Teams that inspect power lines, map land and search for missing people need an aircraft that holds a zoom camera and a thermal camera steady over a spot. An equipment supplier wants a hexacopter camera drone for them. It will also sell the drone to system builders, who hang their own sensors under it and need a fixed mounting pattern that stays the same from one aircraft to the next.

Crews of two drive to the site in a van, lift the drone out, and make it ready without tools or loose parts to lose. They change batteries in the field, also by hand. The supplier already stocks the battery pack, and the drone must take it as it is: a body 196 x 340 x 142 mm with a handle on one end, 12.5 kg, 51.8 V nominal, 54 Ah.

The drone works outdoors in dust and light rain. It lands on rough ground, sometimes hard.

| Need | Target or limit |
|---|---|
| Yearly volume | 100 |
| Payload | 10 kg, on four M5 threads, 200 mm across by 190 mm fore and aft |
| Hover with its own cameras | 30 min, drawing 4,000 W at most |
| Mass with battery and cameras | 40 kg at most |
| Span in flight, over the propellers | 2.6 m at most |
| Packed, standing on its own feet | 1.2 x 1.2 x 0.85 m at most |
| Camera pointing | yaw ±150°, roll ±85°, pitch ±90°, at 180°/s |
| Level landing with full payload | 2 m/s without lasting bends |
| Setting up, packing, battery change | by hand, no tools |
| Weather | light rain and dust |

# The design

**What the aircraft must lift and survive**

I budget 29 kg ready to fly: 12.5 kg of battery, 2 kg of gimbal and cameras, and 14.5 kg for the rest. Aluminium parts may bring it to 33 kg, so I size for 33 + 10 = 43 kg.

- Hover: 43 x 9.81 / 6 = 70 N a rotor.
- Hard manoeuvre: 121 N from one rotor.
- Landing: ½ x 43 x 2² = 86 J.

**Decisions**

1. **Rotor size against the floor.** Six 730 mm propellers stand on a 1,600 mm circle, and neighbouring tips clear by about 65 mm. The span limit would allow 823 mm propellers on arms 88 mm longer. Folded down, those arms would reach 44 mm below the floor unless the legs grew too. At 33 kg, ideal hover power is 6 x 54^1.5 / √(2 x 1.225 x 0.419) = 2,350 W. The 4,000 W limit then asks for 59% overall efficiency, so I keep 730.

2. **Arms that lift presses shut.** Rigid arms would leave the drone 1.7 m wide even with its blades folded. Arms that swing sideways could pack small enough, but their upright pins would carry the lift as bending. I fold the arms down 85° on level pins. Lift of 121 N x 498 mm = 60 N m then presses two set screws, 66 mm above the pin, against the hinge base with 913 N in all. A sprung latch only holds the arm's weight when the rotors are still.

3. **A body of two thin plates.** One plate as wide as the 62 mm fingers would need nearly 6 mm to carry 60 N m at 180 MPa. Two 2 mm plates, 64 mm between their middles, take it as a pair of 942 N forces. Six bent webs carry shear between them, and the distribution board fits inside. In the lower plate, one dowel of each hinge has a round hole and the other a slot, so errors in their spacing can't jam them.

4. **Aluminium tubes.** Carbon laminate would be lighter, but the mass limit has room, and aluminium takes cross holes and clamps simply. A 40 x 1 mm arm tube of 6061 sees 121 x 464 / 1,166 mm³ = 48 MPa where it leaves its socket.

5. **Battery below, sky above.** On the upper plate the pack would reach 795 mm, above the 758 mm antenna tops. It goes on a tray between the legs, slides in from behind on two acetal runners, and is held by stops, thumb screws and straps. The rear stop comes off at every battery change, and loose screws would get lost in the field. Its two thumb screws are therefore captive in pressed ferrules, and a webbing lanyard ties it to the tray. Two 15 mm square rails run under the payload's nuts, which are pressed into the tray. The 190 mm pattern therefore also sets the spacing of the struts. Pack and payload stress the rear rail to about 26 MPa in hover, and 35 MPa across its payload holes.

6. **Legs wide of the camera.** The skids stand 800 mm apart, and the level camera head hangs 65 mm above the ground. The front struts still show when the camera looks sideways. The struts are 25 x 1.2 mm tubes of 7075, splayed 25°. Foam sleeves cover the skid ends.

7. **Speed controllers at the motors.** In the body, they would send three 50 A phase leads through every hinge. In the pods, only two supply leads and a throttle lead pass. Each controller gives its heat to the pod's cover in the propeller's wash.

8. **Gimbal on soft mounts.** It hangs from the tray on four silicone dampers, each with an anti-drop pin. The pitch fork holds the head on both sides. The zoom camera slides 4 mm in its slots for balance.

| Axis | Needs | Has |
|---|---|---|
| Rotor, direct drive | 70 N on average at full load, about 72 N in front | 72 N at 2.8 N m rated; 121 N at 4.7 N m peak |
| Motor current | 4.7 N m / 0.0955 N m/A = 49 A | 50 A peak |
| Arm fold | 60 N m in flight | pin and two set screws |
| Blade fold | to stay where it is put | 1 N m of friction |
| Gimbal axes | 2 kg x 9.81 x 1 mm = 0.02 N m if balanced within 1 mm | 0.15, 0.25 and 0.15 N m rated for yaw, roll and pitch |

**Leads that fold with the arms**

The pack feeds an anti-spark plug, a 200 A fuse and a distribution board with a 60 A fuse for each arm. Each arm's leads make one loop between the plates, which gives the 45 mm that folding draws out. Gimbal leads pass through the hollow motors where they can, and one plug and four screws free the gimbal.

**Bought parts**

Motor stators and magnet rings, 6901 bearings, gimbal motors, cameras, flight controller, radios, battery, connectors, dampers, shoulder screws and fasteners.

**How 100 a year are made**

- Plates, tray, bridge and covers: laser-cut flat sheet, with close holes drilled or reamed afterwards.
- Hinge bases, arm sockets and latches: sawn from extruded profiles, so their side outline is constant; bases and sockets are then milled.
- Clamps, pods and hubs: milled, with inside corners that suit an end mill.
- Motor bases, bells and leg brackets: turned, then milled.
- Tubes, rails and battery stops: sawn stock.
- Canopy: formed polycarbonate with 3° of draft on most walls, then routed.
- Blades: moulded PA6-GF30 round a bronze bush, 600 of each hand.
- Gimbal covers and camera shells: nylon powder printing.

**Order of assembly**

1. Set hinge bases, webs, posts and shield on the lower plate. Add leg brackets, distribution board and power module.
2. Close with the upper plate, leaving its hatch open.
3. Bolt on the legs, then the tray and its rails.
4. Build the gimbal, hang it and plug it in.
5. Build each motor, screw it to its pod, join it to its arm, pin the arm to its hinge and plug it in through the hatch. Then fit its latch, hub and blades.
6. Fit the flight controller's bridge over the hatch, then the canopy. Slide in the battery, fit its rear stop, lanyard and straps, and plug it in last.

For service, the canopy lifts off over the antennas, and four screws free the bridge to open the hatch.

**Check against the brief**

- Yearly volume, 100: not shown. Few tools are needed, but machine hours and cost have still to be worked out.
- Payload, 10 kg on the M5 pattern: met for lift, with 726 N of peak thrust against 422 N of weight; to be tested for motor heat. Rated thrust is only 2% above the average hover load. The payload hangs 25 mm ahead of the rotors' centre, which adds 98 x 25 / (4 x 693) = 0.9 N to each front rotor, and the gimbal adds nearly as much. Those rotors then hover at about their rated 72 N. Unless weighing shows less, the motors need a higher continuous rating before release. The pattern's tolerances have still to be set.
- Hover, 30 min at 4,000 W: to be tested. It uses 2,000 of the pack's 2,797 Wh.
- Mass, 40 kg: met at the 29 kg budget, and still met at 33 kg; to be weighed.
- Span, 2.6 m: met, 2.33 m.
- Packed size: met, about 1.05 x 0.96 x 0.76 m, with the blades folded toward the body.
- Camera pointing: met. The joints turn ±150°, ±85° and ±90°; 180°/s takes at most 0.33 V s x 3.14 / s = 1 V of 24 V. Lead life and steadiness at 30x zoom are to be tested.
- Landing at 2 m/s: not shown. Each leg's share is 21.5 J, and I estimate that a strut bent to yield, with the tray tying it, stores about 13 J. Foam, skids and frame aren't shown to take the rest, so the struts must get stronger before release; their bolt holes and the arms' jolt on the latches aren't counted yet. Whether 65 mm under the camera suits the ground must be asked.
- Stocked battery: the stops leave 0.5 mm a side; the supplier must give the pack's tolerances.
- Lifting by two: 33 / 2 = 16.5 kg each; their grips have still to be settled.
- No tools: met for arms (latches lift at 7 N), blades (1 N m) and battery (thumb screws and straps).
- No loose parts: met but for the two battery straps, which can slip out of the tray when open and need a sewn stop. The rear battery stop comes off at every battery change, but its two thumb screws stay in it, and it stays tied to the tray. The girth strap goes round the pack alone and slides out with it, so each pack keeps its own.
- Rain and dust: to be tested. Bearings are sealed and motor bases drain. The boards need varnish before they go in, which isn't in the model yet, with their terminals, plugs and thermal pads' places masked.

One weak spot remains in packing. Nothing slows an arm on its way down, and a side arm has only about 1° beyond its rubber stop before it meets a skid. Crews must lower the arms by hand. A hand can slip, so before release each hinge needs a rotary damper that brakes only the downward swing. On a level arm, the motor end alone loads the hinge with about 1.3 x 9.81 x 0.498 = 6.4 N m. A damper for that load, its place at the 70 mm wide hinge and its mounts have still to be worked out. Six will cost some hover time, and their mass must stay within the 33 kg, because at full payload the front rotors have no rated thrust to spare. The model doesn't yet have these dampers.

design.py (build123d, millimetres) builds the pieces and their assembly, and ends with product, the parts list, where each made piece names the folder of its shop programs. Its other words: bodies: what moves as one, the first standing still; joins: how the copies of a body hold; joints: a tree, each at 0 in the pose drawn; stops: copies that meet at the end of a range; springs: their two ends; cables: drawn only; order: each copy with the way it comes from, and how far; show: about six seconds of the product at work; carries: the load of its use; yearly: how many are made in a year; spec: the ratings, loads, sizes and flows of such a product; drives: what moves each axis; tools: tool points with their payload; balances: it walks, flies, swims or balances. Part 1 of 4:

FILE: design.py
"""Hexacopter camera drone: six folding arms, direct-drive rotors, fixed skids and a three-axis camera gimbal."""
import functools
import math
from collections import namedtuple

from build123d import *


X, Y, Z = (1, 0, 0), (0, 1, 0), (0, 0, 1)
NEG_X, NEG_Y, NEG_Z = (-1, 0, 0), (0, -1, 0), (0, 0, -1)
SIDES = (-1, 1)
BASED = (Align.CENTER, Align.CENTER, Align.MIN)
PITCHES = {3: 0.5, 4: 0.7, 5: 0.8, 6: 1}  # ISO metric
CLEAR = {3: 3.4, 4: 4.5, 5: 5.5, 6: 6.2}
PILOT = 2.3  # for 2.9 tapping screws in nylon
LEAD = 0.5  # lead-in chamfer
PRESS, RING_PRESS = 0.02, 0.008  # a dowel's hole, and the seat of a pressed bearing, are this much under
CLINCH = {4: (5.4, 7.9), 5: (6.4, 8.7)}  # self-clinching nuts: hole and body

# A drilled hole: its mouth, the way into the metal, and "plain", "ream", "tap" (blind) or "tap through".
Drilled = namedtuple("Drilled", "at way d depth kind", defaults=["plain"])


def turned(x, y, degrees):
    c, s = math.cos(math.radians(degrees)), math.sin(math.radians(degrees))
    return x * c - y * s, x * s + y * c


def bolt_circle(d, count=4, start=45):
    return [turned(d / 2, 0, start + 360 * k / count) for k in range(count)]


def corners(x, y):
    return [(-x, -y), (x, -y), (x, y), (-x, y)]


def both_sides(points):
    """A closed outline from its right half."""
    return [*points, *((-x, y) for x, y in reversed(points))]


def tan(degrees):
    return math.tan(math.radians(degrees))


ARMS = 6
ARM_ANGLES = [360 / ARMS * k for k in range(ARMS)]
PLATE = 2
LOWER_Z = 587  # underside of the lower plate, and the canopy's rim
FRAME_GAP = 62
FLOOR_Z = LOWER_Z + PLATE
UPPER_Z = FLOOR_Z + FRAME_GAP
DECK_Z = UPPER_Z + PLATE
PLATE_FINGER = 31  # half width
PLATE_CORE = [(98, -216), (164, -132), (164, 132), (84, 200)]
PLATE_TAIL = (124, 232)  # width and end of the upper plate's tail
PLATE_NOSE, PLATE_NECK = 204, (62, -166)  # front edge of the upper plate, and the root of its nose
PLATE_SHELF = [(140, -168), (251, -133), (266, -74), (240, -25)]
POST_D = 8
POSTS = [(x * 50, y) for y in (-182, 182) for x in SIDES]
PANEL_T, PANEL_RING, PANEL_SIDE, PANEL_END = 1.5, 112, 27, 238  # six bent webs carry the shear between the plates: each runs in along one spoke and out along the next
PANEL_ANGLES = [angle + 180 / ARMS for angle in ARM_ANGLES]
PANEL_BEND, PANEL_BEND_R = 360 / ARMS, 1.5
PANEL_TABS, TAB, TAB_PLAY = (140, 222), (12, 1.8), 0.2  # places along the spoke; length and height
PANEL_WINDOWS, PANEL_WINDOW = (150, 205), (44, 46, 12)  # places along the spoke; length, height and corner
PANEL_WAY, PANEL_WAY_AT = 20, 14  # two cable holes in each web's middle panel
RING_POSTS = [turned(120, 0, angle) for angle in PANEL_ANGLES]
BRIDGE_POSTS = [(x, y) for x, y in RING_POSTS if abs(x) > 1]
HUB_R, HATCH_D, LOWER_OPENING = 126, 186, 136  # the ring that joins the spokes, and its opening in each plate; the distribution board passes the hatch
BRIDGE, BRIDGE_LEG, BRIDGE_WINDOW = (72, 104), 16, (36, 64)  # it carries the flight controller over the hatch
LOWER_WINDOWS = [(70, -148), (70, 164)]  # bounds of the windows between the spokes
UPPER_WINDOWS = [(60, -148), (142, -142), (182, -96), (182, -20), (154, -20), (154, 118), (70, 164)]  # a driver reaches the leg brackets' screws
SPOKE_SLOT = (171, 80, 26)  # radius, length and width

SKIN = 1.3
DRAFT = 3
EDGE_R, CREASE_OUTSIDE, CREASE_INSIDE = 4, 2, 3
CROWN_Z = 703
CROWN_R = 2400
FINGER_HALF, FINGER_START, FINGER_END, FINGER_UP, FINGER_BEVEL = 41, 62, 274, 2.5, 7
LEDGE_Z, LEDGE_END, CHEEK_END = 663, 310, 292
CANOPY_POST, SHELF_LIP = 8, 8
SHELF_Z = DECK_Z + CANOPY_POST + SKIN
SHOULDER = [(128, -185), (173, -133), (173, 133), (128, 185)]
SPINE = [(102, -233), (79, -190), (69, -130), (72, -70), (83, 0), (100, 62)]
SPINE_UP, NOSE_LEAN, TAIL_Y = 6, 13, 212
SHELF = [(140, -186), (263, -141), (280, -72), (248, -22)]
TAIL_SHELF = [(70, 170), (110, 243)]
SHELF_TRIM = [(154, -160), (175, -196), (290, -158), (298, -68), (258, -52), (222, -52)]  # the skirt is cut away here
NOTCH_HALF, NOTCH_Z = 56, 630
LATCH_WINDOW = (265, 60)  # inner end and width
TRIM_R = 8  # corners of routed openings
CANOPY_SCREWS = [(s * x, y) for x, y in ((200, -75), (50, 222)) for s in SIDES]

# Arm hinge, about its pin: x outward, z up
PIVOT_R, PIVOT_Z = 310, 580
DIHEDRAL = 3
FOLD = 85  # further down, the side motors would strike the skids
HINGE_W = 70
HEAD_BACK, HEAD_LOW, HEAD_TOP = -17, LOWER_Z - PIVOT_Z, 82
WEB_END, WEB_IN, WEB_OUT = -70, 19, 28
WEB_LOW, WEB_TOP = FLOOR_Z - PIVOT_Z, UPPER_Z - PIVOT_Z
WEB_WINDOW = (-43, 39, 44, 36)  # centre and size
HEAD_WINDOW = (45, 38, 42)  # height of its centre, width, height
HEAD_RECESS, HEAD_RECESS_X = (43, 56, 30), -12  # likewise, and its floor
LUG_R, LUG_IN, LUG_OUT, LUG_ROOF = 7, 22, 30, 10
KNUCKLE_R, HEEL = 6.5, 16
HINGE_CORNER = 3.5
BUFFER, BUFFER_X = (14, 36, 4), -9.5
PIN_D, PIN_PLAY, PIN_HEAD, PIN_THREAD, PIN_NECK = 6, 0.02, (10, 4.5), (5, 9.5), (3.9, 2.4)  # ISO 7379 shoulder screw
PIN_LENGTH = 2 * LUG_OUT + 0.1
PIN_SPACER = (5.3, 10, 3)  # it bridges the neck, so that the whole nut is on the thread
BUSH = (8, 8, 12, 1)  # seat, length, flange, flange thickness
DOWEL = (4, 10)  # they set each arm's direction and carry its moment into the plates
LOWER_DOWELS, UPPER_DOWELS = ([(x, y * (WEB_IN + WEB_OUT) / 2) for y in SIDES] for x in (-45, -54))
DOWEL_SLOT = (5, DOWEL[0] + PRESS)  # length and width; in the lower plate each base's first dowel has a round hole, and its second a slot that points at the first
LOWER_SCREWS = [(x, y * (WEB_IN + WEB_OUT) / 2) for x in (-62, -28) for y in SIDES]
UPPER_SCREWS = [(x, y * (WEB_IN + WEB_OUT) / 2) for x in (-62, -46) for y in SIDES]
SPRING_AT = [(-28, y * (WEB_IN + WEB_OUT) / 2) for y in SIDES]
SPRING_D, SPRING_WIRE, SPRING_COILS, SPRING_FREE, SPRING_POCKET, SPRING_SEAT = 6, 0.8, 14, 28.5, 6.5, 12  # 11 N each; the flap lifts at 7 N
TUBE_UP = 50  # the tube's axis over the pin
FLANGE_T, FLANGE_LOW = 12, 9
SOCKET_D, SOCKET_END, SOCKET_FLOOR, SOCKET_WAY = 46, 34, 2, 34
SOCKET_RIB = (29, 14)  # half width, height
SOCKET_HOLES = [(y * 26, 20) for y in SIDES]
SOCKET_POCKETS, SOCKET_POCKET = [(y * 27.5, 44) for y in SIDES], (9, 28, 8)  # in the back of the flange
SET_SCREWS, SET_D, SET_GAP = [(y * 26, 66) for y in SIDES], 6, 0.5  # thrust bears on these; they are turned until the latch just drops
ROOT_BOLT = 23

# Latch: an extruded flap whose hook drops over the socket's flange
LATCH_W, LATCH_T, LATCH_PLAY = 58, 3, 0.15
LATCH_PIVOT = turned(-7.5, 80, DIHEDRAL)
LATCH_BOSS, LATCH_EAR, LATCH_PIN = 4.5, 5.3, (4, 20)
LATCH_TAIL, LATCH_TIP, HOOK = -34, (49, 98), 4
LATCH_GROOVE = 0.6
LATCH_LIP, LATCH_ROOM = -6.5, LATCH_W + 0.6
LATCH_SEAT = SPRING_AT[0][0] * tan(DIHEDRAL) + HEAD_TOP / math.cos(math.radians(DIHEDRAL)) + LATCH_GROOVE
SPRING_FITTED = LATCH_SEAT - (WEB_TOP - SPRING_SEAT)
TAIL_ARM = [a - b for a, b in zip(turned(LATCH_TAIL, HEAD_TOP, DIHEDRAL), LATCH_PIVOT)]
LATCH_OPEN = round(math.degrees(math.atan2(TAIL_ARM[1], -TAIL_ARM[0]) + math.asin((LATCH_PIVOT[1] - WEB_TOP - PLATE) / math.hypot(*TAIL_ARM))), 1)

# Arm tube, tube clamp and motor pod, along the tube from the hinge
TUBE_D, TUBE_WALL, GLUE_LINE = 40, 1, 0.1
MOTOR_AT, CANT = 498, 3
CLAMP_START, TUBE_END, CLAMP_WALL, CLAMP_NOSE, CHEEK_TIP = 403, 433, 437, 444, 451
CLAMP_D, CLAMP_PLAY, CLAMP_WAY, CLAMP_NOSE_HALF = 45, 0.06, 34, 15
CLAMP_SLOPES = (30, 45)  # of the nose, above and below
CLAMP_RIB = (25, 16)  # half width, height
CLAMP_EAR = (8, 33)  # half width, depth under the axis
CLAMP_SLIT, CLAMP_SLIT_TOP = 1.5, -18.5
PINCH_AT = [(410, -27.5), (420, -27.5)]
LOCATOR_AT = 418
CABLE_WAY = 14
NOSE_SCREWS = corners(9, 9)
POD_D, POD_H, POD_WALL, POD_DECK, POD_EDGE = 96, 34, 2, 3, 1
POD_TAIL, POD_TAIL_W, POD_TAIL_WALL = CLAMP_NOSE - MOTOR_AT, 44, 11
POD_ROOM = POD_D - 2 * POD_WALL
POD_SCREWS = bolt_circle(80)
POD_BOSS, POD_WAY = 8, 20
COVER_T, BOARD_T = 2, 1.6
ESC_SPACER = (3.2, 6, 3)
PAD, PAD_X = (18, 50, 3.5), 14.5  # under the transistors' vias, squeezed to the spacers' height
ESC_Z = -POD_H / 2 + COVER_T + ESC_SPACER[2]
ESC_D, COVER_D, COVER_FLAT = 90, POD_ROOM - 0.4, 38
ESC_INLETS, ESC_SIGNAL, ESC_LIGHT, ESC_PHASES = [(-35, s * 6) for s in SIDES], (-10, 37), (10, 37), [(30, y) for y in (-17, 0, 17)]  # terminals and sockets
BOARD_HOLE, PHASE_LEAD = 3.2, 3
LIGHT_W, LIGHT_H, LIGHT_BACK, LIGHT_FRONT = 20, 21, 38.5, 46.5
LIGHT_SCREWS = [(s * 7, 3 - POD_H / 2) for s in SIDES]
LEAD_HOLE, PHASE_WAYS = (-33, 0, 10), bolt_circle(4.6, 3, 0)  # phase leads
SEAL_COLLAR = (12.4, 4)  # it stands above the drains

# Motor, up from the pod's deck
FOOT_SCREWS = bolt_circle(44)
FOOT_SPIGOT, FOOT_RECESS = (30, 1.3), 1.5  # the base seats on the deck alone, and the wave washer on the floor of the recess
BASE_D, BASE_FLOOR, BASE_RIM, BASE_RIM_T = 94, 2, 11, 2
BASE_BOSS, BASE_SHOULDER, COLUMN_D, COLUMN_TOP = (52, 8), 38, 32, 35
VENTS, VENT_W, VENT_H = 12, 14, 3
BEARING = (12, 24, 6)  # 6901
BEARING_RACE, BEARING_PLAY, BEARING_LIP, SEAL_SET = 15.8, 0.06, 21, 0.3  # balls and seals are drawn with the outer ring
# The end screw clamps bell, inner rings and spacer solid, so that lift goes through the upper bearing into the base's lip.
# The lower outer ring slides, and a wave washer pushes it the same way as the lift.
PRELOAD = (20.4, 23.6, 0.3, 1.2)  # wave washer: bore, outside, sheet, fitted height; 2.2 when free, 35 N
BEARING_Z, BEARING_SLIDE = (PRELOAD[3] - FOOT_RECESS, 27), 0.02
DRAIN_D, DRAINS = 3, (135, 180, 225)  # through the rim, on the low side
STATOR_D, STATOR_Z, STACK, SLOTS, POLES = 86, 15, 18, 36, 42
STATOR_YOKE, COIL = (52, 59), (61, 83, 3.5)  # coil: inside, outside, overhang
RING_D, RING_BORE, RING_Z, AIR_GAP = 95, 91.6, (12, 38), 0.5
BELL_D, BELL_TOP, BELL_T, BELL_ROOM, BELL_SPIGOT = 96, 44, 2.5, 87, 3
BELL_BOSS, BELL_NECK, HUB_Z = (38, 37), 15.5, 48
SHAFT_PRESS, SHAFT_HEAD, SHAFT_RELIEF = 0.03, (16, 4), (1.5, 0.3)
SHAFT_D, SHAFT_HOLLOW = BEARING[0] - 0.01, (5, 44)  # g5: the inner rings go on by hand
SHAFT_LOW = BEARING_Z[0] + 0.3  # short of the ring's face
END_WASHER = (6.4, 15, 2.5)

HUB_SCREWS = bolt_circle(28)
HUB_W, HUB_FOOT, HUB_BLOCK, HUB_CAP = 30, 10, 24, 4
HUB_RELIEF, HUB_BOSS = 3, 16  # under the wings, and round the pivots' threads
BLADE_PIVOT, BLADE_FOLD = 39, 90
ROOT_W, ROOT_T, ROOT_END = 26, 6, 16
# Each root lies without play between two washers and solid cheeks. The pivot screw draws the cap down on them, until the blade turns at 1 N m.
# Its pull goes through a moulded-in bush into a sleeve that is seated in hub and cap. Blades are weighed and paired within 0.1 g.
BLADE_WASHER = (8.2, 25.6, 1)
SLEEVE_HOLE, SLEEVE_PLAY, SLEEVE_SEAT, SLEEVE_SHORT, SLEEVE_LEAD = 8, 0.04, 2, 0.5, 0.3
ROOT_BUSH, ROOT_GROOVE = 11, (10, 2)
ROOT_Z = HUB_FOOT + BLADE_WASHER[2] + ROOT_T / 2
HUB_H = ROOT_Z + ROOT_T / 2 + BLADE_WASHER[2]
# along the blade; leading edge y, z; trailing edge y, z; thickness; edge land; camber
BLADE_ROWS = [(ROOT_END, ROOT_W / 2, 0, -ROOT_W / 2, 0, ROOT_T, ROOT_T, 0), (30, 13, 2, -24, -6, 5.4, 2.8, 0.5), (53, 16, 7, -43, -18, 4.6, 1.2, 2), (81, 20, 9, -40, -16, 4.4, 1, 2.5),
              (131, 21, 7, -33, -11, 4, 1, 2.2), (196, 17, 4, -27, -7, 3.3, 1, 1.7), (261, 13, 1, -20, -5, 2.6, 1, 1.2), (311, 9, -2, -14, -5.5, 2, 1, 0.8), (326, 5, -3, -12, -5.5, 1.6, 1, 0.5)]
AEROFOIL = [(0, 0, 0), (0.12, 0.75, 0.5), (0.33, 1, 0.95), (0.65, 0.62, 0.85), (1, 0, 0)]  # share of chord, of thickness, of camber
CHORD_SHARES = [share for share, _, _ in AEROFOIL]
BLADE_STATIONS = 27
PROP_ANGLES = [87, 97, 96, 88, 88, 97]
BLADE_SWINGS = [1, -1, 0, 0, 2, 0, 2, -1, 2, -3, 7, 0]

SKID_X, SKID_Z, SKID_Y, SKID_LENGTH, SKID_D = 400, 30, -38, 790, 30
STRUT_D, STRUT_WALL, SKID_WALL, SPLAY = 25, 1.2, 1, 25
STRUT_Y = (-120, 70)
LEG_LENGTH = (LOWER_Z - SKID_Z) / math.cos(math.radians(SPLAY))
LEG_TOP_X = SKID_X - (LOWER_Z - SKID_Z) * tan(SPLAY)
FITTING_D, FITTING_SLIT = 29, 24  # each strut is clamped dry in slit sockets by its two cross bolts
BRACKET_D, BRACKET_HEAD, BRACKET_FLOOR, BRACKET_END, BRACKET_BOLT = 38, 20, 17, 64, 48
BRACKET_SCREWS = corners(8, 8)
TEE_D, TEE_LENGTH, TEE_BLOCK, TEE_FLOOR, TEE_TOP, TEE_BOLT = 36, 46, (32, 20), 18, 52, 40
TEE_PIN = (3, 0.6)  # a spring pin sets the place and lean of each tee: diameter and wall
STRUT_LENGTH = LEG_LENGTH - BRACKET_FLOOR - TEE_FLOOR
SLEEVE_D, SLEEVE_LENGTH, SLEEVE_EDGE, SLEEVE_BORE = 60, 218, 6, SKID_D - 0.8
END_CAP = (44, 6, 14)  # diameter, thickness, plug length

# Battery tray
TRAY_Z = 395  # its top
COLLAR_X = SKID_X - (TRAY_Z - SKID_Z) * tan(SPLAY)
COLLAR_D, COLLAR_H, COLLAR_LUG, COLLAR_EAR, COLLAR_SLIT, COLLAR_PINCH = 44, 14, (-52, 16), (31, 16), 3, 25
COLLAR_SCREWS = (-45, -32)
TRAY_EDGE = [(115, -222), (150, -188), (COLLAR_X - 22, -160), (COLLAR_X - 22, -100), (185, -70), (185, 20), (COLLAR_X - 22, 50), (COLLAR_X - 22, 95), (128, 112), (104, 192)]
TRAY_WINDOWS = [(0, -104, 104, 120), (0, 22, 128, 64), (0, 126, 128, 76), *((s * 146, -25, 48, 150) for s in SIDES)]
RAIL, RAIL_WALL, RAIL_LENGTH, RAIL_ACCESS = 15, 1.5, 412, 8.5
RAIL_SCREWS = [s * (COLLAR_X + x) for s in SIDES for x in COLLAR_SCREWS]
BATTERY, BATTERY_Y, BATTERY_EDGE = (196, 340, 142), -2, 8
PAYLOAD_AT = [(s * 100, y) for y in STRUT_Y for s in SIDES]  # four M5 through the rails; a load hangs there in the gimbal's place, or clear of its sweep
HANDLE, HANDLE_Z = (110, 34, 14), 62  # on the pack's rear end: span, reach and bar
RUNNER, RUNNER_X, RUNNER_SCREWS = (12, 320, 6), 84, (-145, 0, 145)  # the pack slides in on them from behind
BATTERY_Z = TRAY_Z + RUNNER[2]
STOP, STOP_WALL, STOP_LENGTH, STOP_SCREW, STOP_PLAY = 18, 2, 60, (20, 11), 0.5  # one angle in front, two on each side, and one on thumb screws behind
FERRULE_D, FERRULE_H = 6.5, 8.5  # the rear stop's thumb screws are captive in these: hole, and height over the stop
LANYARD_W, LANYARD_DROP, LANYARD_SLOT = 8, 80, (12, 4)  # a loop of webbing through rear stop and tray; the stop hangs from it while the pack slides out
GUIDE_Y = (-40, 110)
STRAP_W, STRAP_T, STRAP_Y = 25, 1.5, (-88, 40)
GIRTH_W, GIRTH_Z = 38, 500

# Avionics
PDB_D, PDB_UP = 180, 8
PDB_SCREWS = bolt_circle(156, 6, 30)
PDB_OUTLET, PDB_INLETS = 76, [(x, y) for y in (-49, -34) for x in (12, 27)]  # an arm's socket; the terminals of the plus pole, which the minus pole's mirror
PDB_PLUGS = {"gimbal supply": (-37, -15), "gimbal data": (-24, -15), "gimbal bus": (-12, -15), "first 5 V": (2, -15), "second 5 V": (17, -15), "radio": (32, -15)}
SHIELD_T, SHIELD_HOLE = 1, 8  # it shuts the lower plate's opening under the board
GIMBAL_WAY, GIMBAL_WAY_AT = 14, turned(101, 0, PANEL_ANGLES[3])
POWER_MODULE, POWER_Y, POWER_SOCKET = (80, 34, 24), -174, 28
POWER_SCREWS = [(s * 30, POWER_Y) for s in SIDES]
PLUG_AT, PLUG_FLANGE, PLUG_BODY, PLUG_SCREW, PLUG_WAY = (-42, -203), (46, 14, 5), (38, 14, 28), 18, (24, 11)
CONTROLLER, CONTROLLER_PAD = (64, 96, 24), 4
RECEIVER, RECEIVER_AT = (50, 34, 14), (0, 184)
RADIO, RADIO_AT, RADIO_TURN = (82, 44, 24), (206, -130), 19
RADIO_SCREWS = [tuple(a + b for a, b in zip(RADIO_AT, turned(s * 30, 8, RADIO_TURN))) for s in SIDES]
BEZEL_W, BEZEL_Z, BEZEL_WINDOW, BEZEL_BACK, BEZEL_PROUD = 42, (632, 659), (20, 10), -192, 2
BEZEL_SCREWS = [(s * 16, -198) for s in SIDES]
PILOT_CAMERA = (22, 16, 14)
ARMING_AT, ARMING_D = (0, 184), 12
ANTENNA_AT = [(s * 246, -76) for s in SIDES]
ANTENNA_D, ANTENNA_H, ANTENNA_STUB = 36, 65, 10
MAST_D, MAST_H, MAST_LIP, MAST_FLOOR, MAST_WAY = 38, 31, (41, 2), 6, 11  # an SMA plug passes the way
MAST_SCREWS, MAST_HOLE = bolt_circle(20, 3, 90), 43  # the bases stand on the upper plate, and the canopy lifts off over them

# Gimbal
YAW_Y, PITCH_Y, CAMERA_Z = -97, -154, 153
GimbalMotor = namedtuple("GimbalMotor", "d length foot bore screws")
SMALL_MOTOR, LARGE_MOTOR = GimbalMotor(46, 26, 6, 12, 28), GimbalMotor(63, 24, 6, 12, 40)
DAMPER_X, DAMPER_PLATE, DAMPER_ARM, DAMPER_STRIP = 70, 3, 20, 24  # all four dampers stay pressed up to 15 degrees of side load
HANGER, HANGER_AT = 40, corners(DAMPER_X, 44)
DAMPER_AT, DAMPER_D, DAMPER_H, DAMPER_NECK, DAMPER_LIP = corners(DAMPER_X, DAMPER_X), 20, 18, 10, (13, 2.5)
DAMPER_END = DAMPER_H / 2 + DAMPER_PLATE + DAMPER_LIP[1]
KEEPER_D, KEEPER_HEAD, KEEPER_GAP = 4, (14, 2), 1  # a pin through each damper keeps it from pulling out
DAMPER_LOW_Z = TRAY_Z - PLATE - HANGER - DAMPER_PLATE  # two plates hang from the tray
DAMPER_TOP_Z = DAMPER_LOW_Z + DAMPER_PLATE + DAMPER_H  # this one rests on the dampers and carries the gimbal
GX_THREAD, GX_FLANGE, GX_NUT, GX_PLUG = (12, 9.5), (15, 2), (14, 2), (13, 35)  # GX12 socket and plug, where the gimbal comes off
COLUMN_W, COLUMN_LOW, COLUMN_R = 46, 260, 5
COLUMN_Z = DAMPER_TOP_Z - SMALL_MOTOR.length
BAR_W, BAR_H, BAR_END, BAR_FOOT, BAR_WALL = 34, 22, 44, 56, 1.5
BAR_SCREWS = [(x * 10, z) for x in SIDES for z in (61, 71)]
YAW_BOSS, YAW_DOWEL, YAW_WAY, YAW_WAY_UP = 7, (3, 10), 12, 26
SHELL, WEB, BOSS_DEPTH, PRINT_PLAY = 2.5, 4, 10, 0.3
DRUM_D, DRUM_Y, DRUM_END, DRUM_EDGE = 158, -8, 70, 24
DRUM_SCREWS, DRUM_LUG, DRUM_WELL = bolt_circle(140), 3, 7  # driven from behind
BAND_W, BAND_WALL = 24, 1.5
BAND_RIB, BAND_RING, BAND_CORNER = (2, 18), LARGE_MOTOR.d + 2, 6.5  # a ring round the roll motor, and two ribs from it to the yaw arm's foot
BAND_WAY, BAND_WAY_AT = 10, (52, 26)  # the pitch motor's lead and its plug pass here
CONNECTOR_D, CONNECTOR_OUT, BOOT = 9, 26, 28
ROLL_FACE = DRUM_Y - BAND_WALL - LARGE_MOTOR.length
DISH_FRONT, DISH_FLOOR = -59, 2
GIMBAL_BOARD_D, GIMBAL_BOARD_UP, GIMBAL_BOARD_SCREWS = 104, 10, bolt_circle(90, 4, 0)
GIMBAL_PLUGS = {"supply": (-7, -35), "data": (7, -35), "yaw": (-32, 0), "roll": (0, 32), "pitch": (32, 0), "camera": (-22, -22)}  # on the board, whose y points down
GIMBAL_BOARD_WAY = 10
DRIVER_TOP = DRUM_Y + GIMBAL_BOARD_UP + BOARD_T
HEAD_HALF, HEAD_SIDE, HEAD_FRONT = 68, (-42, 21), -84
ARCH_R, ARCH_Z, ARCH_FRONT, HEAD_SHOULDER = 33, 44, -58, (46, 54)
CHIN_R, CHIN_Z, CHIN_FRONT = 53, -35, -77
CHASSIS_Y, HEAD_BACK_Y, HEAD_TAPER = 42, 78, 0.65
ARCH_RIBS, RIDGE, LENS_RING = (-18, -6, 6, 18), (3, 2), 52
FLUTES, FLUTE = (0.35, 0.7), (3, 0.8)  # shares of the shoulder's slope; radius and depth
SIDE_SLOT = (-58, 8, 36, 5)  # centre and size
HEAD_SCREWS = [(x * 36, z) for x in SIDES for z in (36, -54)]
WINDOW, WINDOW_Z, WINDOW_LAP = (112, 46, 2), -10, 5
WINDOW_RECESS, WINDOW_SEAT = (WINDOW[0] + 2, WINDOW[1] + 2), WINDOW[2] + 0.2
WINDOW_BED, WINDOW_LAND = 1, (40, 1.5)  # the glass lies in a bed of neutral silicone, whose thickness two dry lands set
CUP_D, CUP_FLANGE, CUP_T = 53, 67, 2.5
CUP_SCREWS = bolt_circle(60)
CUP_FLOOR, CUP_SUNK = 44, 2
# The pitch arm is one fork of aluminium on the roll motor: the pitch motor stands on its right side, and a ball bearing on its left.
YOKE_X, YOKE_T, YOKE_HALF, YOKE_CORNER = CUP_FLOOR + SMALL_MOTOR.length, 6, 24, 8.5
YOKE_SCREWS = corners(46, 14)  # they hold the dish
YOKE_WAY, YOKE_WAY_END, YOKE_OPENING = (4.2, 11), 25, (-78, 16)  # the groove that the leads are bedded in, its round ends, and where one leaves it
YOKE_GROOVES, YOKE_GROOVE = [(-104, 7 * k) for k in range(-3, 4)], (24, 3, 0.8)
IDLER, IDLER_RACE, IDLER_LIP, IDLER_PIN, INSERT = (6, 13, 5), 8.2, 11, 10, (6, 10)  # bearing 686 on an ISO 7379 shoulder screw
IDLER_SEAT = IDLER[1] - RING_PRESS
ZOOM, ZOOM_LENS, ZOOM_X, ZOOM_Z = (50, 56, 92), (36, 24), -29, -11  # it stands to the left, against the weight of the pitch motor
ZOOM_TRIM = 4  # it slides this far in slots, to trim the roll axis
THERMAL, THERMAL_LENS, THERMAL_Z = (34, 34, 56), 44, 50
ZOOM_SCREWS = [(ZOOM_X + x, ZOOM_Z + z) for x, z in corners(19, 20)]
THERMAL_SCREWS = [(s * 12, THERMAL_Z) for s in SIDES]
ENCODER, ENCODER_X = (60, 30, 12), -18
COAX_AT, COAX_D = (42, -49), 10  # angle above level, y


def facing(point, way):
    return Location(Plane(origin=point, z_dir=way))


def drill(holes):
    """Cuts the holes in the piece that is being built; a blind thread has three pitches of core hole under it."""
    for hole in holes:
        with Locations(facing(hole.at, hole.way)):
            Cylinder(hole.d / 2, hole.depth, align=BASED, mode=Mode.SUBTRACT)
            if hole.kind == "tap":
                pitch = PITCHES[hole.d]
                Cylinder((hole.d - pitch) / 2, hole.depth + 3 * pitch, align=BASED, mode=Mode.SUBTRACT)


def lead_in(point, way, d):
    with Locations(facing(point, way)):
        Cone(d / 2 + LEAD, d / 2, LEAD, align=BASED, mode=Mode.SUBTRACT)


def half_section(points):
    """The (radius, z) outline of a round piece."""
    with BuildSketch(Plane.XZ) as section:
        Polygon(*points, align=None)
    return section.sketch


def block(x, y, z, mode=Mode.ADD):
    """A box between two values on each axis."""
    with Locations((sum(x) / 2, sum(y) / 2, sum(z) / 2)):
        Box(abs(x[1] - x[0]), abs(y[1] - y[0]), abs(z[1] - z[0]), mode=mode)


def about(size, middle=0):
    return middle - size / 2, middle + size / 2


def sharp_corners(sketch, convex):
    face, found = sketch.faces()[0], []
    for corner in face.vertices():
        a, b = [edge.tangent_at(end) * (1 - 2 * end) for edge in face.edges() for end in (0, 1) if (edge @ end - Vector(corner)).length < 1e-4]
        if 1 < a.get_angle(b) < 175 and face.is_inside(Vector(corner) + (a + b).normalized() * 0.3) == convex:
            found.append(corner)
    return found


def inside_corners(sketch):
    """The corners of a sketch's outline that an end mill leaves round."""
    return sharp_corners(sketch, False)


# ---- Centre frame

def at_arms(points):
    return [turned(PIVOT_R + x, y, angle) for angle in ARM_ANGLES for x, y in points]


BRACKET_HOLES = [(s * LEG_TOP_X + x, y + v) for s in SIDES for y in STRUT_Y for x, v in BRACKET_SCREWS]
PLUG_SCREWS = [(PLUG_AT[0] + s * PLUG_SCREW, PLUG_AT[1]) for s in SIDES]
MAST_PLATE_SCREWS = [(x + u, y + v) for x, y in ANTENNA_AT for u, v in MAST_SCREWS]
LOWER_PLATE_HOLES = [Drilled((x, y, PLATE), NEG_Z, DOWEL[0] + PRESS, PLATE, "ream") for x, y in at_arms(LOWER_DOWELS[:1])]
UPPER_PLATE_HOLES = [Drilled((x, y, PLATE), NEG_Z, DOWEL[0] + 0.1, PLATE) for x, y in at_arms(UPPER_DOWELS)]


def star_outline(core, shelves):
    with BuildSketch() as star:
        Polygon(*both_sides(core), align=None)
        for angle in ARM_ANGLES[:3]:
            Rectangle(2 * (PIVOT_R + HEAD_BACK - LEAD), 2 * PLATE_FINGER, rotation=angle)
        if shelves:
            Polygon(*both_sides(PLATE_SHELF), align=None)
            Rectangle(*PLATE_TAIL, align=(Align.CENTER, Align.MIN))
        fillet(star.vertices(), 3)
    return star.sketch


def spoke_windows(bounds, opening):
    """What is cut out of a centre plate; a strip runs on from each arm to the ring, with slots for the webs' tabs."""
    with BuildSketch() as windows:
        Polygon(*both_sides(bounds), align=None)
        Circle(HUB_R, mode=Mode.SUBTRACT)
        for angle in ARM_ANGLES[:3]:
            Rectangle(2 * PIVOT_R, 2 * PLATE_FINGER, rotation=angle, mode=Mode.SUBTRACT)
        fillet(windows.vertices(), 4)
        Circle(opening / 2)
        with PolarLocations(SPOKE_SLOT[0], ARMS):
            SlotOverall(*SPOKE_SLOT[1:])
        with PolarLocations(0, ARMS):
            with Locations(*((r, s * PANEL_SIDE) for r in PANEL_TABS for s in SIDES)):
                Rectangle(TAB[0] + TAB_PLAY, PANEL_T + TAB_PLAY)
        with PolarLocations(PANEL_RING, ARMS, PANEL_ANGLES[0]):
            Rectangle(PANEL_T + TAB_PLAY, TAB[0] + TAB_PLAY)
    return windows.sketch


def dowel_slots():
    with BuildSketch() as slots:
        with PolarLocations(PIVOT_R, ARMS):
            with Locations(LOWER_DOWELS[1]):
                SlotOverall(*DOWEL_SLOT, rotation=90)
    return slots.sketch


def make_lower_plate():
    with BuildPart() as plate:
        with BuildSketch():
            add(star_outline(PLATE_CORE, False))
            add(spoke_windows(LOWER_WINDOWS, LOWER_OPENING), mode=Mode.SUBTRACT)
            with PolarLocations(PIVOT_R + WEB_END + 10, ARMS):
                SlotOverall(60, 26, mode=Mode.SUBTRACT)
            with Locations(GIMBAL_WAY_AT):
                Circle(GIMBAL_WAY / 2, mode=Mode.SUBTRACT)
            with Locations(ARMING_AT):
                Circle(ARMING_D / 2 + 0.2, mode=Mode.SUBTRACT)
            with Locations(PLUG_AT):
                SlotOverall(*PLUG_WAY, mode=Mode.SUBTRACT)
            with Locations(*at_arms(LOWER_SCREWS), *POSTS, *RING_POSTS, *BRACKET_HOLES):
                Circle(CLEAR[4] / 2, mode=Mode.SUBTRACT)
            with Locations(*PDB_SCREWS, *POWER_SCREWS, *PLUG_SCREWS):
                Circle(CLEAR[3] / 2, mode=Mode.SUBTRACT)
        extrude(amount=PLATE)
        drill(LOWER_PLATE_HOLES)
        extrude(dowel_slots(), amount=PLATE, mode=Mode.SUBTRACT)
    return plate.part


def make_upper_plate():
    with BuildPart() as plate:
        with BuildSketch():
            add(star_outline([(PLATE_NECK[0], -PLATE_NOSE), PLATE_NECK, *PLATE_CORE[1:]], True))
            add(spoke_windows(UPPER_WINDOWS, HATCH_D), mode=Mode.SUBTRACT)
            with Locations(*at_arms(UPPER_SCREWS), *POSTS, *RING_POSTS):
                Circle(CLEAR[4] / 2, mode=Mode.SUBTRACT)
            with Locations(*at_arms(SPRING_AT)):
                Circle(SPRING_POCKET / 2 + 1, mode=Mode.SUBTRACT)
            with Locations(*RADIO_SCREWS, *BEZEL_SCREWS, *CANOPY_SCREWS, *MAST_PLATE_SCREWS):
                Circle(CLEAR[3] / 2, mode=Mode.SUBTRACT)
            with Locations(*ANTENNA_AT):
                Circle(MAST_WAY / 2, mode=Mode.SUBTRACT)
        extrude(amount=PLATE)
        drill(UPPER_PLATE_HOLES)
    return plate.part


FRAME_POST_HOLES = [Drilled((0, 0, 0), Z, 4, 10, "tap"), Drilled((0, 0, FRAME_GAP), NEG_Z, 4, 10, "tap")]


def make_frame_post():
    with BuildPart() as post:
        Cylinder(POST_D / 2, FRAME_GAP, align=BASED)
        chamfer(post.edges().filter_by(GeomType.CIRCLE), LEAD)
        drill(FRAME_POST_HOLES)
    return post.part


PANEL_START = (PANEL_RING - PANEL_SIDE * math.sin(math.radians(PANEL_BEND / 2))) / math.cos(math.radians(PANEL_BEND / 2))  # the bend's place along the spoke
PANEL_HALF = turned(PANEL_START, -PANEL_SIDE, PANEL_BEND / 2)[1]


def panel_tabs(places):
    with BuildSketch() as tabs:
        with Locations(*((x, s * (FRAME_GAP + TAB[1]) / 2) for x in places for s in SIDES)):
            Rectangle(*TAB)
    return tabs.sketch


def panel_windows(places):
    with BuildSketch() as windows:
        with Locations(*((x, 0) for x in places)):
            RectangleRounded(*PANEL_WINDOW)
    return windows.sketch


def panel_ways():
    with BuildSketch() as ways:
        with Locations(*((s * PANEL_WAY_AT, 0) for s in SIDES)):
            Circle(PANEL_WAY / 2)
    return ways.sketch


def make_frame_web():
    """Its middle panel lies on z = 0, and the two long ones rise from it."""
    reach = turned(PANEL_END - PANEL_START, 0, PANEL_BEND)
    with BuildPart() as web:
        with BuildSketch(Plane.XZ):
            with BuildLine():
                FilletPolyline(*both_sides([(PANEL_HALF + reach[0], PANEL_T / 2 + reach[1]), (PANEL_HALF, PANEL_T / 2)]), radius=PANEL_BEND_R + PANEL_T / 2)
            trace(line_width=PANEL_T)
        extrude(amount=FRAME_GAP / 2, both=True)
        extrude(panel_tabs([0]), amount=PANEL_T, dir=Z)
        extrude(panel_ways(), amount=PANEL_T, dir=Z, mode=Mode.SUBTRACT)
        for s in SIDES:
            panel = Pos(s * PANEL_HALF, 0, PANEL_T / 2) * Rot(0, -s * PANEL_BEND, 0)
            extrude(panel * panel_tabs([s * (r - PANEL_START) for r in PANEL_TABS]), amount=PANEL_T / 2, both=True)
            extrude(panel * panel_windows([s * (r - PANEL_START) for r in PANEL_WINDOWS]), amount=PANEL_T, both=True, mode=Mode.SUBTRACT)
    return web.part


def make_controller_bridge():
    with BuildPart() as bridge:
        with BuildSketch() as outline:
            RectangleRounded(*BRIDGE, 6)
            for angle in (PANEL_ANGLES[0], PANEL_ANGLES[2]):
                SlotCenterToCenter(2 * math.hypot(*BRIDGE_POSTS[0]), BRIDGE_LEG, rotation=angle)
            fillet(inside_corners(outline.sketch_local), 6)
            RectangleRounded(*BRIDGE_WINDOW, 6, mode=Mode.SUBTRACT)
            with Locations(*BRIDGE_POSTS):
                Circle(CLEAR[4] / 2, mode=Mode.SUBTRACT)
        extrude(amount=PLATE)
    return bridge.part


def make_board_shield():
    with BuildPart() as shield:
        with BuildSketch():
            Circle(PDB_D / 2)
            with Locations(*PDB_SCREWS):
                Circle(SHIELD_HOLE / 2, mode=Mode.SUBTRACT)
        extrude(amount=SHIELD_T)
    return shield.part


def inset_outline(points, insets):
    """The outline, which runs anticlockwise, with each edge moved in by its own inset."""
    lines, found = [], []
    for (x0, y0), (x1, y1), inset in zip(points, [*points[1:], points[0]], insets):
        length = math.hypot(x1 - x0, y1 - y0)
        nx, ny = (y0 - y1) / length, (x1 - x0) / length
        lines.append((nx, ny, nx * x0 + ny * y0 + inset))
    for (a, b, c), (d, e, f) in zip([lines[-1], *lines], lines):
        found.append(((c * e - b * f) / (a * e - b * d), (a * f - c * d) / (a * e - b * d)))
    return found


def canopy_lobe(points, inset, below, top=None, crown=0, last_lean=DRAFT, bevels=()):
    """One drafted body of the canopy, with a flat top or a domed one, and rounded edges."""
    leans = [DRAFT] * (len(points) - 1) + [last_lean]
    low, high = LOWER_Z - below, top - inset if top else CROWN_Z + 20
    with BuildPart() as lobe:
        for z in (low, high):
            with BuildSketch(Plane.XY.offset(z)):
                Polygon(*inset_outline(points, [inset / math.cos(math.radians(lean)) + (z - LOWER_Z) * tan(lean) for lean in leans]), align=None)
        loft(ruled=True)
        if not top:
            with Locations((0, 0, CROWN_Z + crown - CROWN_R)):
                Sphere(CROWN_R - inset, rotation=(90, 0, 90), mode=Mode.INTERSECT)
        for angle in bevels:
            end = FINGER_END - FINGER_BEVEL - (CROWN_Z - LOWER_Z - 12) * tan(DRAFT)
            plane = Plane((*turned(end, 0, angle), CROWN_Z + crown - end**2 / (2 * CROWN_R)), z_dir=(*turned(1, 0, angle), 1))
            split(bisect_by=plane.offset(-inset), keep=Keep.BOTTOM)
        fillet([edge for edge in lobe.edges() if edge.bounding_box().max.Z > low + 1], EDGE_R - inset)
    return lobe.part


def creases(form):
    """The edges above the rim where two faces meet at an angle."""
    normals = {}
    for face in form.faces():
        for edge in face.edges():
            normals.setdefault(edge, []).append(face.normal_at(edge @ 0.5))
    return [edge for edge, pair in normals.items() if (edge @ 0.5).Z > LOWER_Z + 1 and pair[0].get_angle(pair[-1]) > 3]


@functools.cache
def canopy_form(inset=0, below=0):
    """The canopy as a solid: its outside, or with an inset the room under it."""
    def finger(start, end, half, angle):
        return [turned(x, y, angle) for x, y in ((start, -half), (end, -half), (end, half), (start, half))]

    rear = ARM_ANGLES[1]
    wing = [turned(x, y, rear) for x, y in ((160, -FINGER_HALF), (FINGER_END, -FINGER_HALF), (FINGER_END, FINGER_HALF))]
    tail = (wing[2][0] - (wing[2][1] - TAIL_Y) / tan(rear), TAIL_Y)
    with BuildPart() as form:
        add(canopy_lobe(both_sides([*SPINE, *wing, tail]), inset, below, crown=SPINE_UP, last_lean=NOSE_LEAN, bevels=ARM_ANGLES[1:3]))
        add(canopy_lobe(both_sides(SHOULDER), inset, below))
        for shelf in (SHELF, TAIL_SHELF):
            add(canopy_lobe(both_sides(shelf), inset, below, top=SHELF_Z))
        for angle in ARM_ANGLES:
            if angle not in ARM_ANGLES[1:3]:
                add(canopy_lobe(finger(FINGER_START, FINGER_END, FINGER_HALF, angle), inset, below, crown=FINGER_UP, bevels=[angle]))
            add(canopy_lobe(finger(FINGER_END - 40, LEDGE_END, FINGER_HALF - 0.4, angle), inset, below, top=LEDGE_Z + 0.5))
        fillet(creases(form.part), CREASE_INSIDE if inset else CREASE_OUTSIDE)
    return form.part


def canopy_openings():
    """What the router takes out of the formed shell, working from the rim: an outline in plan, and the height that it reaches."""
    with BuildSketch() as ends:
        with PolarLocations(CHEEK_END + 20, ARMS):
            RectangleRounded(40, 2 * FINGER_HALF + 30, TRIM_R)
        with PolarLocations(LATCH_WINDOW[0] + 25, ARMS):
            RectangleRounded(50, LATCH_WINDOW[1], TRIM_R)
    with BuildSketch() as sides:
        for s in SIDES:
            Polygon(*[(s * x, y) for x, y in SHELF_TRIM][::s], align=None)
        fillet(sides.vertices(), TRIM_R)
    with BuildSketch() as nose:
        with Locations((0, -222)):
            RectangleRounded(2 * NOTCH_HALF, 50, TRIM_R)
    with BuildSketch() as bezel:
        with Locations((0, -222)):
            RectangleRounded(BEZEL_W + 1.5, 50, TRIM_R)
    with BuildSketch() as masts:
        with Locations(*ANTENNA_AT):
            Circle(MAST_HOLE / 2)
    return [(ends.sketch, LEDGE_Z + 1.5), (sides.sketch, SHELF_Z - SHELF_LIP), (nose.sketch, NOTCH_Z), (bezel.sketch, BEZEL_Z[1] + 0.7), (masts.sketch, SHELF_Z + 1)]


CANOPY_HOLES = [Drilled((x, y, SHELF_Z - SKIN - 1), Z, 3.6, SKIN + 2) for x, y in CANOPY_SCREWS]


@functools.cache
def make_canopy():
    with BuildPart() as canopy:
        add(canopy_form())
        add(canopy_form(SKIN, 5), mode=Mode.SUBTRACT)
        for outline, height in canopy_openings():
            extrude(Pos(0, 0, LOWER_Z - 1) * outline, amount=height - LOWER_Z + 1, dir=Z, mode=Mode.SUBTRACT)
        drill(CANOPY_HOLES)
    return canopy.part


def nose_y(z):
    return SPINE[0][1] + (z - LOWER_Z) * tan(NOSE_LEAN)


BEZEL_MID = (BEZEL_Z[0] + UPPER_Z) / 2 + 1


def make_nose_bezel():
    low, top = BEZEL_Z
    with BuildPart() as bezel:
        with BuildSketch(Plane.YZ):
            Polygon((nose_y(low) - BEZEL_PROUD, low), (BEZEL_BACK, low), (BEZEL_BACK, UPPER_Z), (-PLATE_NOSE - 1, UPPER_Z), (-PLATE_NOSE - 1, top), (nose_y(top) - BEZEL_PROUD, top), align=None)
        extrude(amount=BEZEL_W / 2, both=True)
        chamfer(bezel.faces().sort_by(Axis.Y)[0].edges(), 1)
        block(about(BEZEL_WINDOW[0]), (-240, BEZEL_BACK), about(BEZEL_WINDOW[1], BEZEL_MID + 1), Mode.SUBTRACT)
        block(about(PILOT_CAMERA[0] + 0.4), (nose_y(top), BEZEL_BACK), about(PILOT_CAMERA[2] + 0.4, BEZEL_MID - 0.5), Mode.SUBTRACT)
        drill([Drilled((x, y, UPPER_Z), NEG_Z, PILOT, 10) for x, y in BEZEL_SCREWS])
    return bezel.part


MAST_FOOT = DECK_Z - SHELF_Z
MAST_OUTSIDE = [(MAST_D / 2 - LEAD, MAST_FOOT), (MAST_D / 2, MAST_FOOT + LEAD), (MAST_D / 2, MAST_H - MAST_LIP[1]), (MAST_LIP[0] / 2, MAST_H - MAST_LIP[1]), (MAST_LIP[0] / 2, MAST_H - 1), (MAST_LIP[0] / 2 - 1, MAST_H)]
MAST_INSIDE = [(ANTENNA_D / 2 - 3 + LEAD, MAST_H), (ANTENNA_D / 2 - 3, MAST_H - LEAD), (ANTENNA_D / 2 - 3, MAST_FOOT + MAST_FLOOR), (MAST_WAY / 2, MAST_FOOT + MAST_FLOOR), (MAST_WAY / 2, MAST_FOOT)]
MAST_HOLES = [Drilled((x, y, MAST_FOOT), Z, 3, MAST_FLOOR, "tap through") for x, y in MAST_SCREWS]


def make_antenna_base():
    with BuildPart() as base:
        revolve(half_section(MAST_OUTSIDE + MAST_INSIDE), Axis.Z)
        drill(MAST_HOLES)
    return base.part


# ---- Arm hinge and latch

def leaning(x, z):
    """A place on the arm's side of the hinge, as the hinge base sees it."""
    return turned(x, z, DIHEDRAL)


def hinge_base_section():
    with BuildSketch() as section:
        Polygon((WEB_END, WEB_LOW), (HEAD_BACK, WEB_LOW), (HEAD_BACK, HEAD_LOW), (-14, HEAD_LOW), turned(LUG_R, 0, 215), (0, 0), leaning(0, HEAD_TOP), leaning(-5, HEAD_TOP),
                (HEAD_BACK, LATCH_PIVOT[1]), (HEAD_BACK, WEB_TOP), (WEB_END, WEB_TOP), align=None)
        Circle(LUG_R)
        with Locations(LATCH_PIVOT):
            Circle(LATCH_EAR)
        with Locations(WEB_WINDOW[:2]):
            RectangleRounded(*WEB_WINDOW[2:], 6, mode=Mode.SUBTRACT)
    return section.sketch


HINGE_BASE_HOLES = [*(Drilled((x, y, WEB_LOW), Z, 4, 8, "tap") for x, y in LOWER_SCREWS), *(Drilled((x, y, WEB_TOP), NEG_Z, 4, 8, "tap") for x, y in UPPER_SCREWS),
                    *(Drilled((x, y, WEB_TOP), NEG_Z, SPRING_POCKET, SPRING_SEAT) for x, y in SPRING_AT), Drilled((0, -LUG_OUT, 0), Y, PIN_D, 2 * LUG_OUT, "ream"),
                    *(Drilled((LATCH_PIVOT[0], s * HINGE_W / 2, LATCH_PIVOT[1]), (0, -s, 0), LATCH_PIN[0] - PRESS, 7, "ream") for s in SIDES),
                    *(Drilled((x, y, WEB_LOW), Z, DOWEL[0] - PRESS, 14, "ream") for x, y in LOWER_DOWELS), *(Drilled((x, y, WEB_TOP), NEG_Z, DOWEL[0] - PRESS, 16, "ream") for x, y in UPPER_DOWELS),
                    *(Drilled((-9.5, s * HINGE_W / 2, z), (0, -s, 0), 6, 8) for s in SIDES for z in (20, 40, 60))]

def make_hinge_base():
    with BuildPart() as base:
        extrude(Plane.XZ * hinge_base_section(), amount=HINGE_W / 2, both=True)
        for y in ((-HINGE_W, -WEB_OUT), (-WEB_IN, WEB_IN), (WEB_OUT, HINGE_W)):
            block((WEB_END, HEAD_BACK), y, (0, HEAD_TOP), Mode.SUBTRACT)
        block((HEAD_BACK, LATCH_LIP), about(LATCH_ROOM), (WEB_TOP, 2 * HEAD_TOP), Mode.SUBTRACT)  # room for the latch, behind the lip that it rests on
        for s in SIDES:
            block((LATCH_LIP, 0), (s * (LATCH_ROOM / 2 - 2 * HINGE_CORNER), s * LATCH_ROOM / 2), (WEB_TOP, 2 * HEAD_TOP), Mode.SUBTRACT)
        with BuildSketch(Plane.YZ.offset(HEAD_BACK)):
            with Locations((0, HEAD_WINDOW[0])):
                RectangleRounded(*HEAD_WINDOW[1:], 8)
            with Locations((0, LUG_ROOF + BUFFER[2] - 15)):
                RectangleRounded(2 * LUG_IN, 30, HINGE_CORNER)
            with Locations(*((s * (LUG_OUT + 10), LUG_ROOF - 15) for s in SIDES)):
                RectangleRounded(20, 30, HINGE_CORNER)
        extrude(amount=30, mode=Mode.SUBTRACT)
        with BuildSketch(Plane.YZ.offset(HEAD_RECESS_X)):
            with Locations((0, HEAD_RECESS[0])):
                RectangleRounded(*HEAD_RECESS[1:], 6)
        extrude(amount=-HEAD_RECESS_X, mode=Mode.SUBTRACT)
        drill(HINGE_BASE_HOLES)
    return base.part


def make_fold_buffer():
    with BuildPart() as buffer:
        with BuildSketch():
            RectangleRounded(*BUFFER[:2], 2)
        extrude(amount=BUFFER[2])
    return buffer.part


def arm_socket_section():
    heel = [turned(x, LUG_ROOF, FOLD - DIHEDRAL) for x in (-HEEL, -5)]  # lies against the buffer when the arm is down
    with BuildSketch() as section:
        Polygon(*heel[::-1], (heel[0][0] + 5, heel[0][1]), (FLANGE_T, -2), (FLANGE_T, TUBE_UP - SOCKET_D / 2 - 1), (SOCKET_END, TUBE_UP - SOCKET_D / 2 - 1), (SOCKET_END, TUBE_UP + SOCKET_D / 2 + 1),
                (FLANGE_T, TUBE_UP + SOCKET_D / 2 + 1), (FLANGE_T, HEAD_TOP - LEAD), (FLANGE_T - LEAD, HEAD_TOP), (SET_GAP, HEAD_TOP), (SET_GAP, 0), align=None)
        Circle(KNUCKLE_R)
    return section.sketch


KNUCKLE_HALF = LUG_IN - BUSH[3] - 0.1
ARM_SOCKET_HOLES = [Drilled((0, -KNUCKLE_HALF, 0), Y, BUSH[0], 2 * KNUCKLE_HALF, "ream"), Drilled((ROOT_BOLT, -SOCKET_RIB[0], TUBE_UP), Y, CLEAR[4], 2 * SOCKET_RIB[0]),
                    *(Drilled((FLANGE_T, y, z), NEG_X, 10, FLANGE_T) for y, z in SOCKET_HOLES), *(Drilled((FLANGE_T, y, z), NEG_X, SET_D, FLANGE_T - SET_GAP, "tap through") for y, z in SET_SCREWS)]


def ribbed_round(d, rib, ear=None):
    with BuildSketch() as outline:
        Circle(d / 2)
        Rectangle(2 * rib[0], rib[1])
        if ear:
            Rectangle(2 * ear[0], ear[1], align=(Align.CENTER, Align.MAX))
        fillet(inside_corners(outline.sketch_local), HINGE_CORNER)
    return outline.sketch


def make_arm_socket():
    with BuildPart() as socket:
        extrude(Plane.XZ * arm_socket_section(), amount=HINGE_W / 2, both=True)
        block((FLANGE_T, SOCKET_END), about(HINGE_W), about(2 * SOCKET_D, TUBE_UP), Mode.SUBTRACT)
        extrude(Plane.YZ.offset(FLANGE_T) * Pos(0, TUBE_UP) * ribbed_round(SOCKET_D, SOCKET_RIB), amount=SOCKET_END - FLANGE_T, dir=X)
        with BuildSketch(Plane.YZ.offset(FLANGE_T)):
            with Locations(*((s * (KNUCKLE_HALF + 15), FLANGE_LOW - 15) for s in SIDES)):
                RectangleRounded(30, 30, HINGE_CORNER)
        extrude(amount=-2 * FLANGE_T - 4, mode=Mode.SUBTRACT)
        with BuildSketch(Plane.YZ):
            with Locations(*SOCKET_POCKETS):
                RectangleRounded(*SOCKET_POCKET[:2], HINGE_CORNER)
        extrude(amount=SOCKET_POCKET[2], mode=Mode.SUBTRACT)
        drill([Drilled((SOCKET_END, 0, TUBE_UP), NEG_X, TUBE_D + 2 * GLUE_LINE, SOCKET_END - SOCKET_FLOOR), Drilled((0, 0, TUBE_UP), X, SOCKET_WAY, SOCKET_END)])
        lead_in((SOCKET_END, 0, TUBE_UP), NEG_X, TUBE_D + 2 * GLUE_LINE)
        drill(ARM_SOCKET_HOLES)
    return socket.part


def latch_section():
    top, hook = HEAD_TOP + LATCH_T, FLANGE_T + LATCH_PLAY
    with BuildSketch() as flap:
        with BuildLine():
            Polyline((4, top), (LATCH_TAIL + 2, top), (LATCH_TAIL, top - 1), (LATCH_TAIL, HEAD_TOP), (hook, HEAD_TOP), (hook, HEAD_TOP - HOOK), (hook + 1, HEAD_TOP - HOOK))
            RadiusArc((hook + 1, HEAD_TOP - HOOK), (LATCH_TIP[0], LATCH_TIP[1] - 5), -110)  # the ramp that the rising arm pushes aside
            RadiusArc((LATCH_TIP[0], LATCH_TIP[1] - 5), (LATCH_TIP[0] - 3, LATCH_TIP[1]), -3.5)
            RadiusArc((LATCH_TIP[0] - 3, LATCH_TIP[1]), (4, top), 90)
        make_face()
    with BuildSketch() as section:
        add(flap.sketch, rotation=DIHEDRAL)
        with Locations(LATCH_PIVOT):
            Circle(LATCH_BOSS)
        with Locations((SPRING_AT[0][0], LATCH_SEAT - 1)):
            Rectangle(SPRING_POCKET, 2, mode=Mode.SUBTRACT)
    return section.sketch


LATCH_HOLES = [Drilled((LATCH_PIVOT[0], s * LATCH_W / 2, LATCH_PIVOT[1]), (0, -s, 0), LATCH_PIN[0] + 0.05, LATCH_W / 2 + 1, "ream") for s in SIDES]  # right through, so that a punch drives the pins out


def make_latch_lever():
    with BuildPart() as lever:
        extrude(Plane.XZ * latch_section(), amount=LATCH_W / 2, both=True)
        drill(LATCH_HOLES)
    return lever.part


def ring(bore, d, length):
    with BuildPart() as piece:
        Cylinder(d / 2, length, align=BASED)
        Cylinder(bore / 2, length, align=BASED, mode=Mode.SUBTRACT)
    return piece.part


def make_latch_spring():
    return ring(SPRING_D - 2 * SPRING_WIRE, SPRING_D, SPRING_FITTED)


# ---- Arm and motor pod

# The tube is bonded in one way up or the other, which gives its motor the sideways lean of its hand.
ARM_TUBE_HOLES = [Drilled((ROOT_BOLT, -TUBE_D / 2, 0), Y, CLEAR[4], TUBE_D),
                  *(Drilled((LOCATOR_AT, *turned(TUBE_D / 2, 0, a)), (0, *turned(-1, 0, a)), 4.2, 4) for a in (CANT, 180 - CANT))]


def make_arm_tube():
    with BuildPart() as tube:
        with BuildSketch(Plane.YZ.offset(SOCKET_FLOOR)):
            Circle(TUBE_D / 2)
            Circle(TUBE_D / 2 - TUBE_WALL, mode=Mode.SUBTRACT)
        extrude(amount=TUBE_END - SOCKET_FLOOR)
        drill(ARM_TUBE_HOLES)
    return tube.part


CLAMP_SIDE = [(CLAMP_START, -CLAMP_EAR[1]), (CLAMP_NOSE - (CLAMP_EAR[1] - CLAMP_NOSE_HALF) / tan(CLAMP_SLOPES[1]), -CLAMP_EAR[1]), (CLAMP_NOSE, -CLAMP_NOSE_HALF), (CHEEK_TIP, -CLAMP_NOSE_HALF),
              (CHEEK_TIP, CLAMP_NOSE_HALF), (CLAMP_NOSE, CLAMP_NOSE_HALF), (CLAMP_NOSE - (CLAMP_D / 2 + 1 - CLAMP_NOSE_HALF) / tan(CLAMP_SLOPES[0]), CLAMP_D / 2 + 1), (CLAMP_START, CLAMP_D / 2 + 1)]
TUBE_CLAMP_HOLES = [*(Drilled((CLAMP_NOSE, y, z), NEG_X, CLEAR[4], CLAMP_NOSE - CLAMP_WALL) for y, z in NOSE_SCREWS), Drilled((CLAMP_NOSE, 0, 0), NEG_X, CABLE_WAY, CLAMP_NOSE - CLAMP_WALL),
                    *(Drilled((x, CLAMP_EAR[0], z), NEG_Y, CLEAR[4], CLAMP_EAR[0]) for x, z in PINCH_AT), *(Drilled((x, 0, z), NEG_Y, 4, CLAMP_EAR[0], "tap through") for x, z in PINCH_AT),
                    Drilled((LOCATOR_AT, CLAMP_RIB[0], 0), NEG_Y, 4, 6, "tap through")]


def make_tube_clamp():
    with BuildPart() as clamp:
        extrude(Plane.YZ.offset(CLAMP_START) * ribbed_round(CLAMP_D, CLAMP_RIB, CLAMP_EAR), amount=CHEEK_TIP - CLAMP_START, dir=X)
        with BuildSketch(Plane.XZ):
            Polygon(*CLAMP_SIDE, align=None)
        extrude(amount=CLAMP_D, both=True, mode=Mode.INTERSECT)
        block((CLAMP_NOSE, CHEEK_TIP), about(POD_TAIL_W + 0.2), about(CLAMP_D), Mode.SUBTRACT)  # the fork that takes the pod's tail
        drill([Drilled((CLAMP_START, 0, 0), X, TUBE_D + CLAMP_PLAY, TUBE_END - CLAMP_START), Drilled((CLAMP_START, 0, 0), X, CLAMP_WAY, CLAMP_WALL - CLAMP_START)])
        lead_in((CLAMP_START, 0, 0), X, TUBE_D + CLAMP_PLAY)
        block((CLAMP_START, CHEEK_TIP), about(CLAMP_SLIT), (-CLAMP_D, CLAMP_SLIT_TOP), Mode.SUBTRACT)
        drill(TUBE_CLAMP_HOLES)
    return clamp.part


POD_HOLES = [*(Drilled((x, y, ESC_Z + BOARD_T), Z, 3, 8, "tap") for x, y in POD_SCREWS), *(Drilled((x, y, POD_H / 2), NEG_Z, CLEAR[4], POD_DECK) for x, y in FOOT_SCREWS),
             Drilled((*LEAD_HOLE[:2], POD_H / 2), NEG_Z, LEAD_HOLE[2], POD_DECK), Drilled((POD_TAIL, 0, 0), X, CABLE_WAY, POD_TAIL_WALL),
             *(Drilled((POD_TAIL, y, z), X, 4, POD_TAIL_WALL, "tap through") for y, z in NOSE_SCREWS)]


def pod_outline():
    with BuildSketch() as outline:
        Circle(POD_D / 2)
        Rectangle(-POD_TAIL, POD_TAIL_W, align=(Align.MAX, Align.CENTER))
        fillet(inside_corners(outline.sketch_local), 7)
    return outline.sketch


def make_motor_pod():
    low = -POD_H / 2
    with BuildPart() as pod:
        extrude(pod_outline(), amount=POD_H / 2, both=True)
        chamfer(pod.faces().sort_by(Axis.Z)[0].edges(), POD_EDGE)
        with BuildSketch(Plane.XY.offset(low)) as room:
            Circle(POD_ROOM / 2)
            with Locations((POD_TAIL + POD_TAIL_WALL, 0)):
                Rectangle(POD_TAIL_WALL, POD_D, align=(Align.MAX, Align.CENTER), mode=Mode.SUBTRACT)
            with PolarLocations(math.hypot(*POD_SCREWS[0]) + POD_BOSS / 2, len(POD_SCREWS), 45):
                SlotOverall(2 * POD_BOSS, POD_BOSS, mode=Mode.SUBTRACT)
            fillet([v for v in room.vertices() if math.hypot(v.X, v.Y) > POD_ROOM / 2 - 0.1 and abs(v.Y) > POD_ROOM / 4], 4.5)
        extrude(amount=POD_H - POD_DECK, mode=Mode.SUBTRACT)
        drill([Drilled((0, 0, low), Z, POD_ROOM, ESC_Z + BOARD_T - low), Drilled((0, 0, -low), NEG_Z, FOOT_SPIGOT[0] + 0.1, FOOT_RECESS), Drilled((0, 0, -low), NEG_Z, POD_WAY, POD_DECK)])
        lead_in((0, 0, -low), NEG_Z, FOOT_SPIGOT[0] + 0.1)
        block((LIGHT_BACK, POD_D), about(LIGHT_W + 0.2), (low, low + LIGHT_H), Mode.SUBTRACT)
        drill(POD_HOLES)
    return pod.part
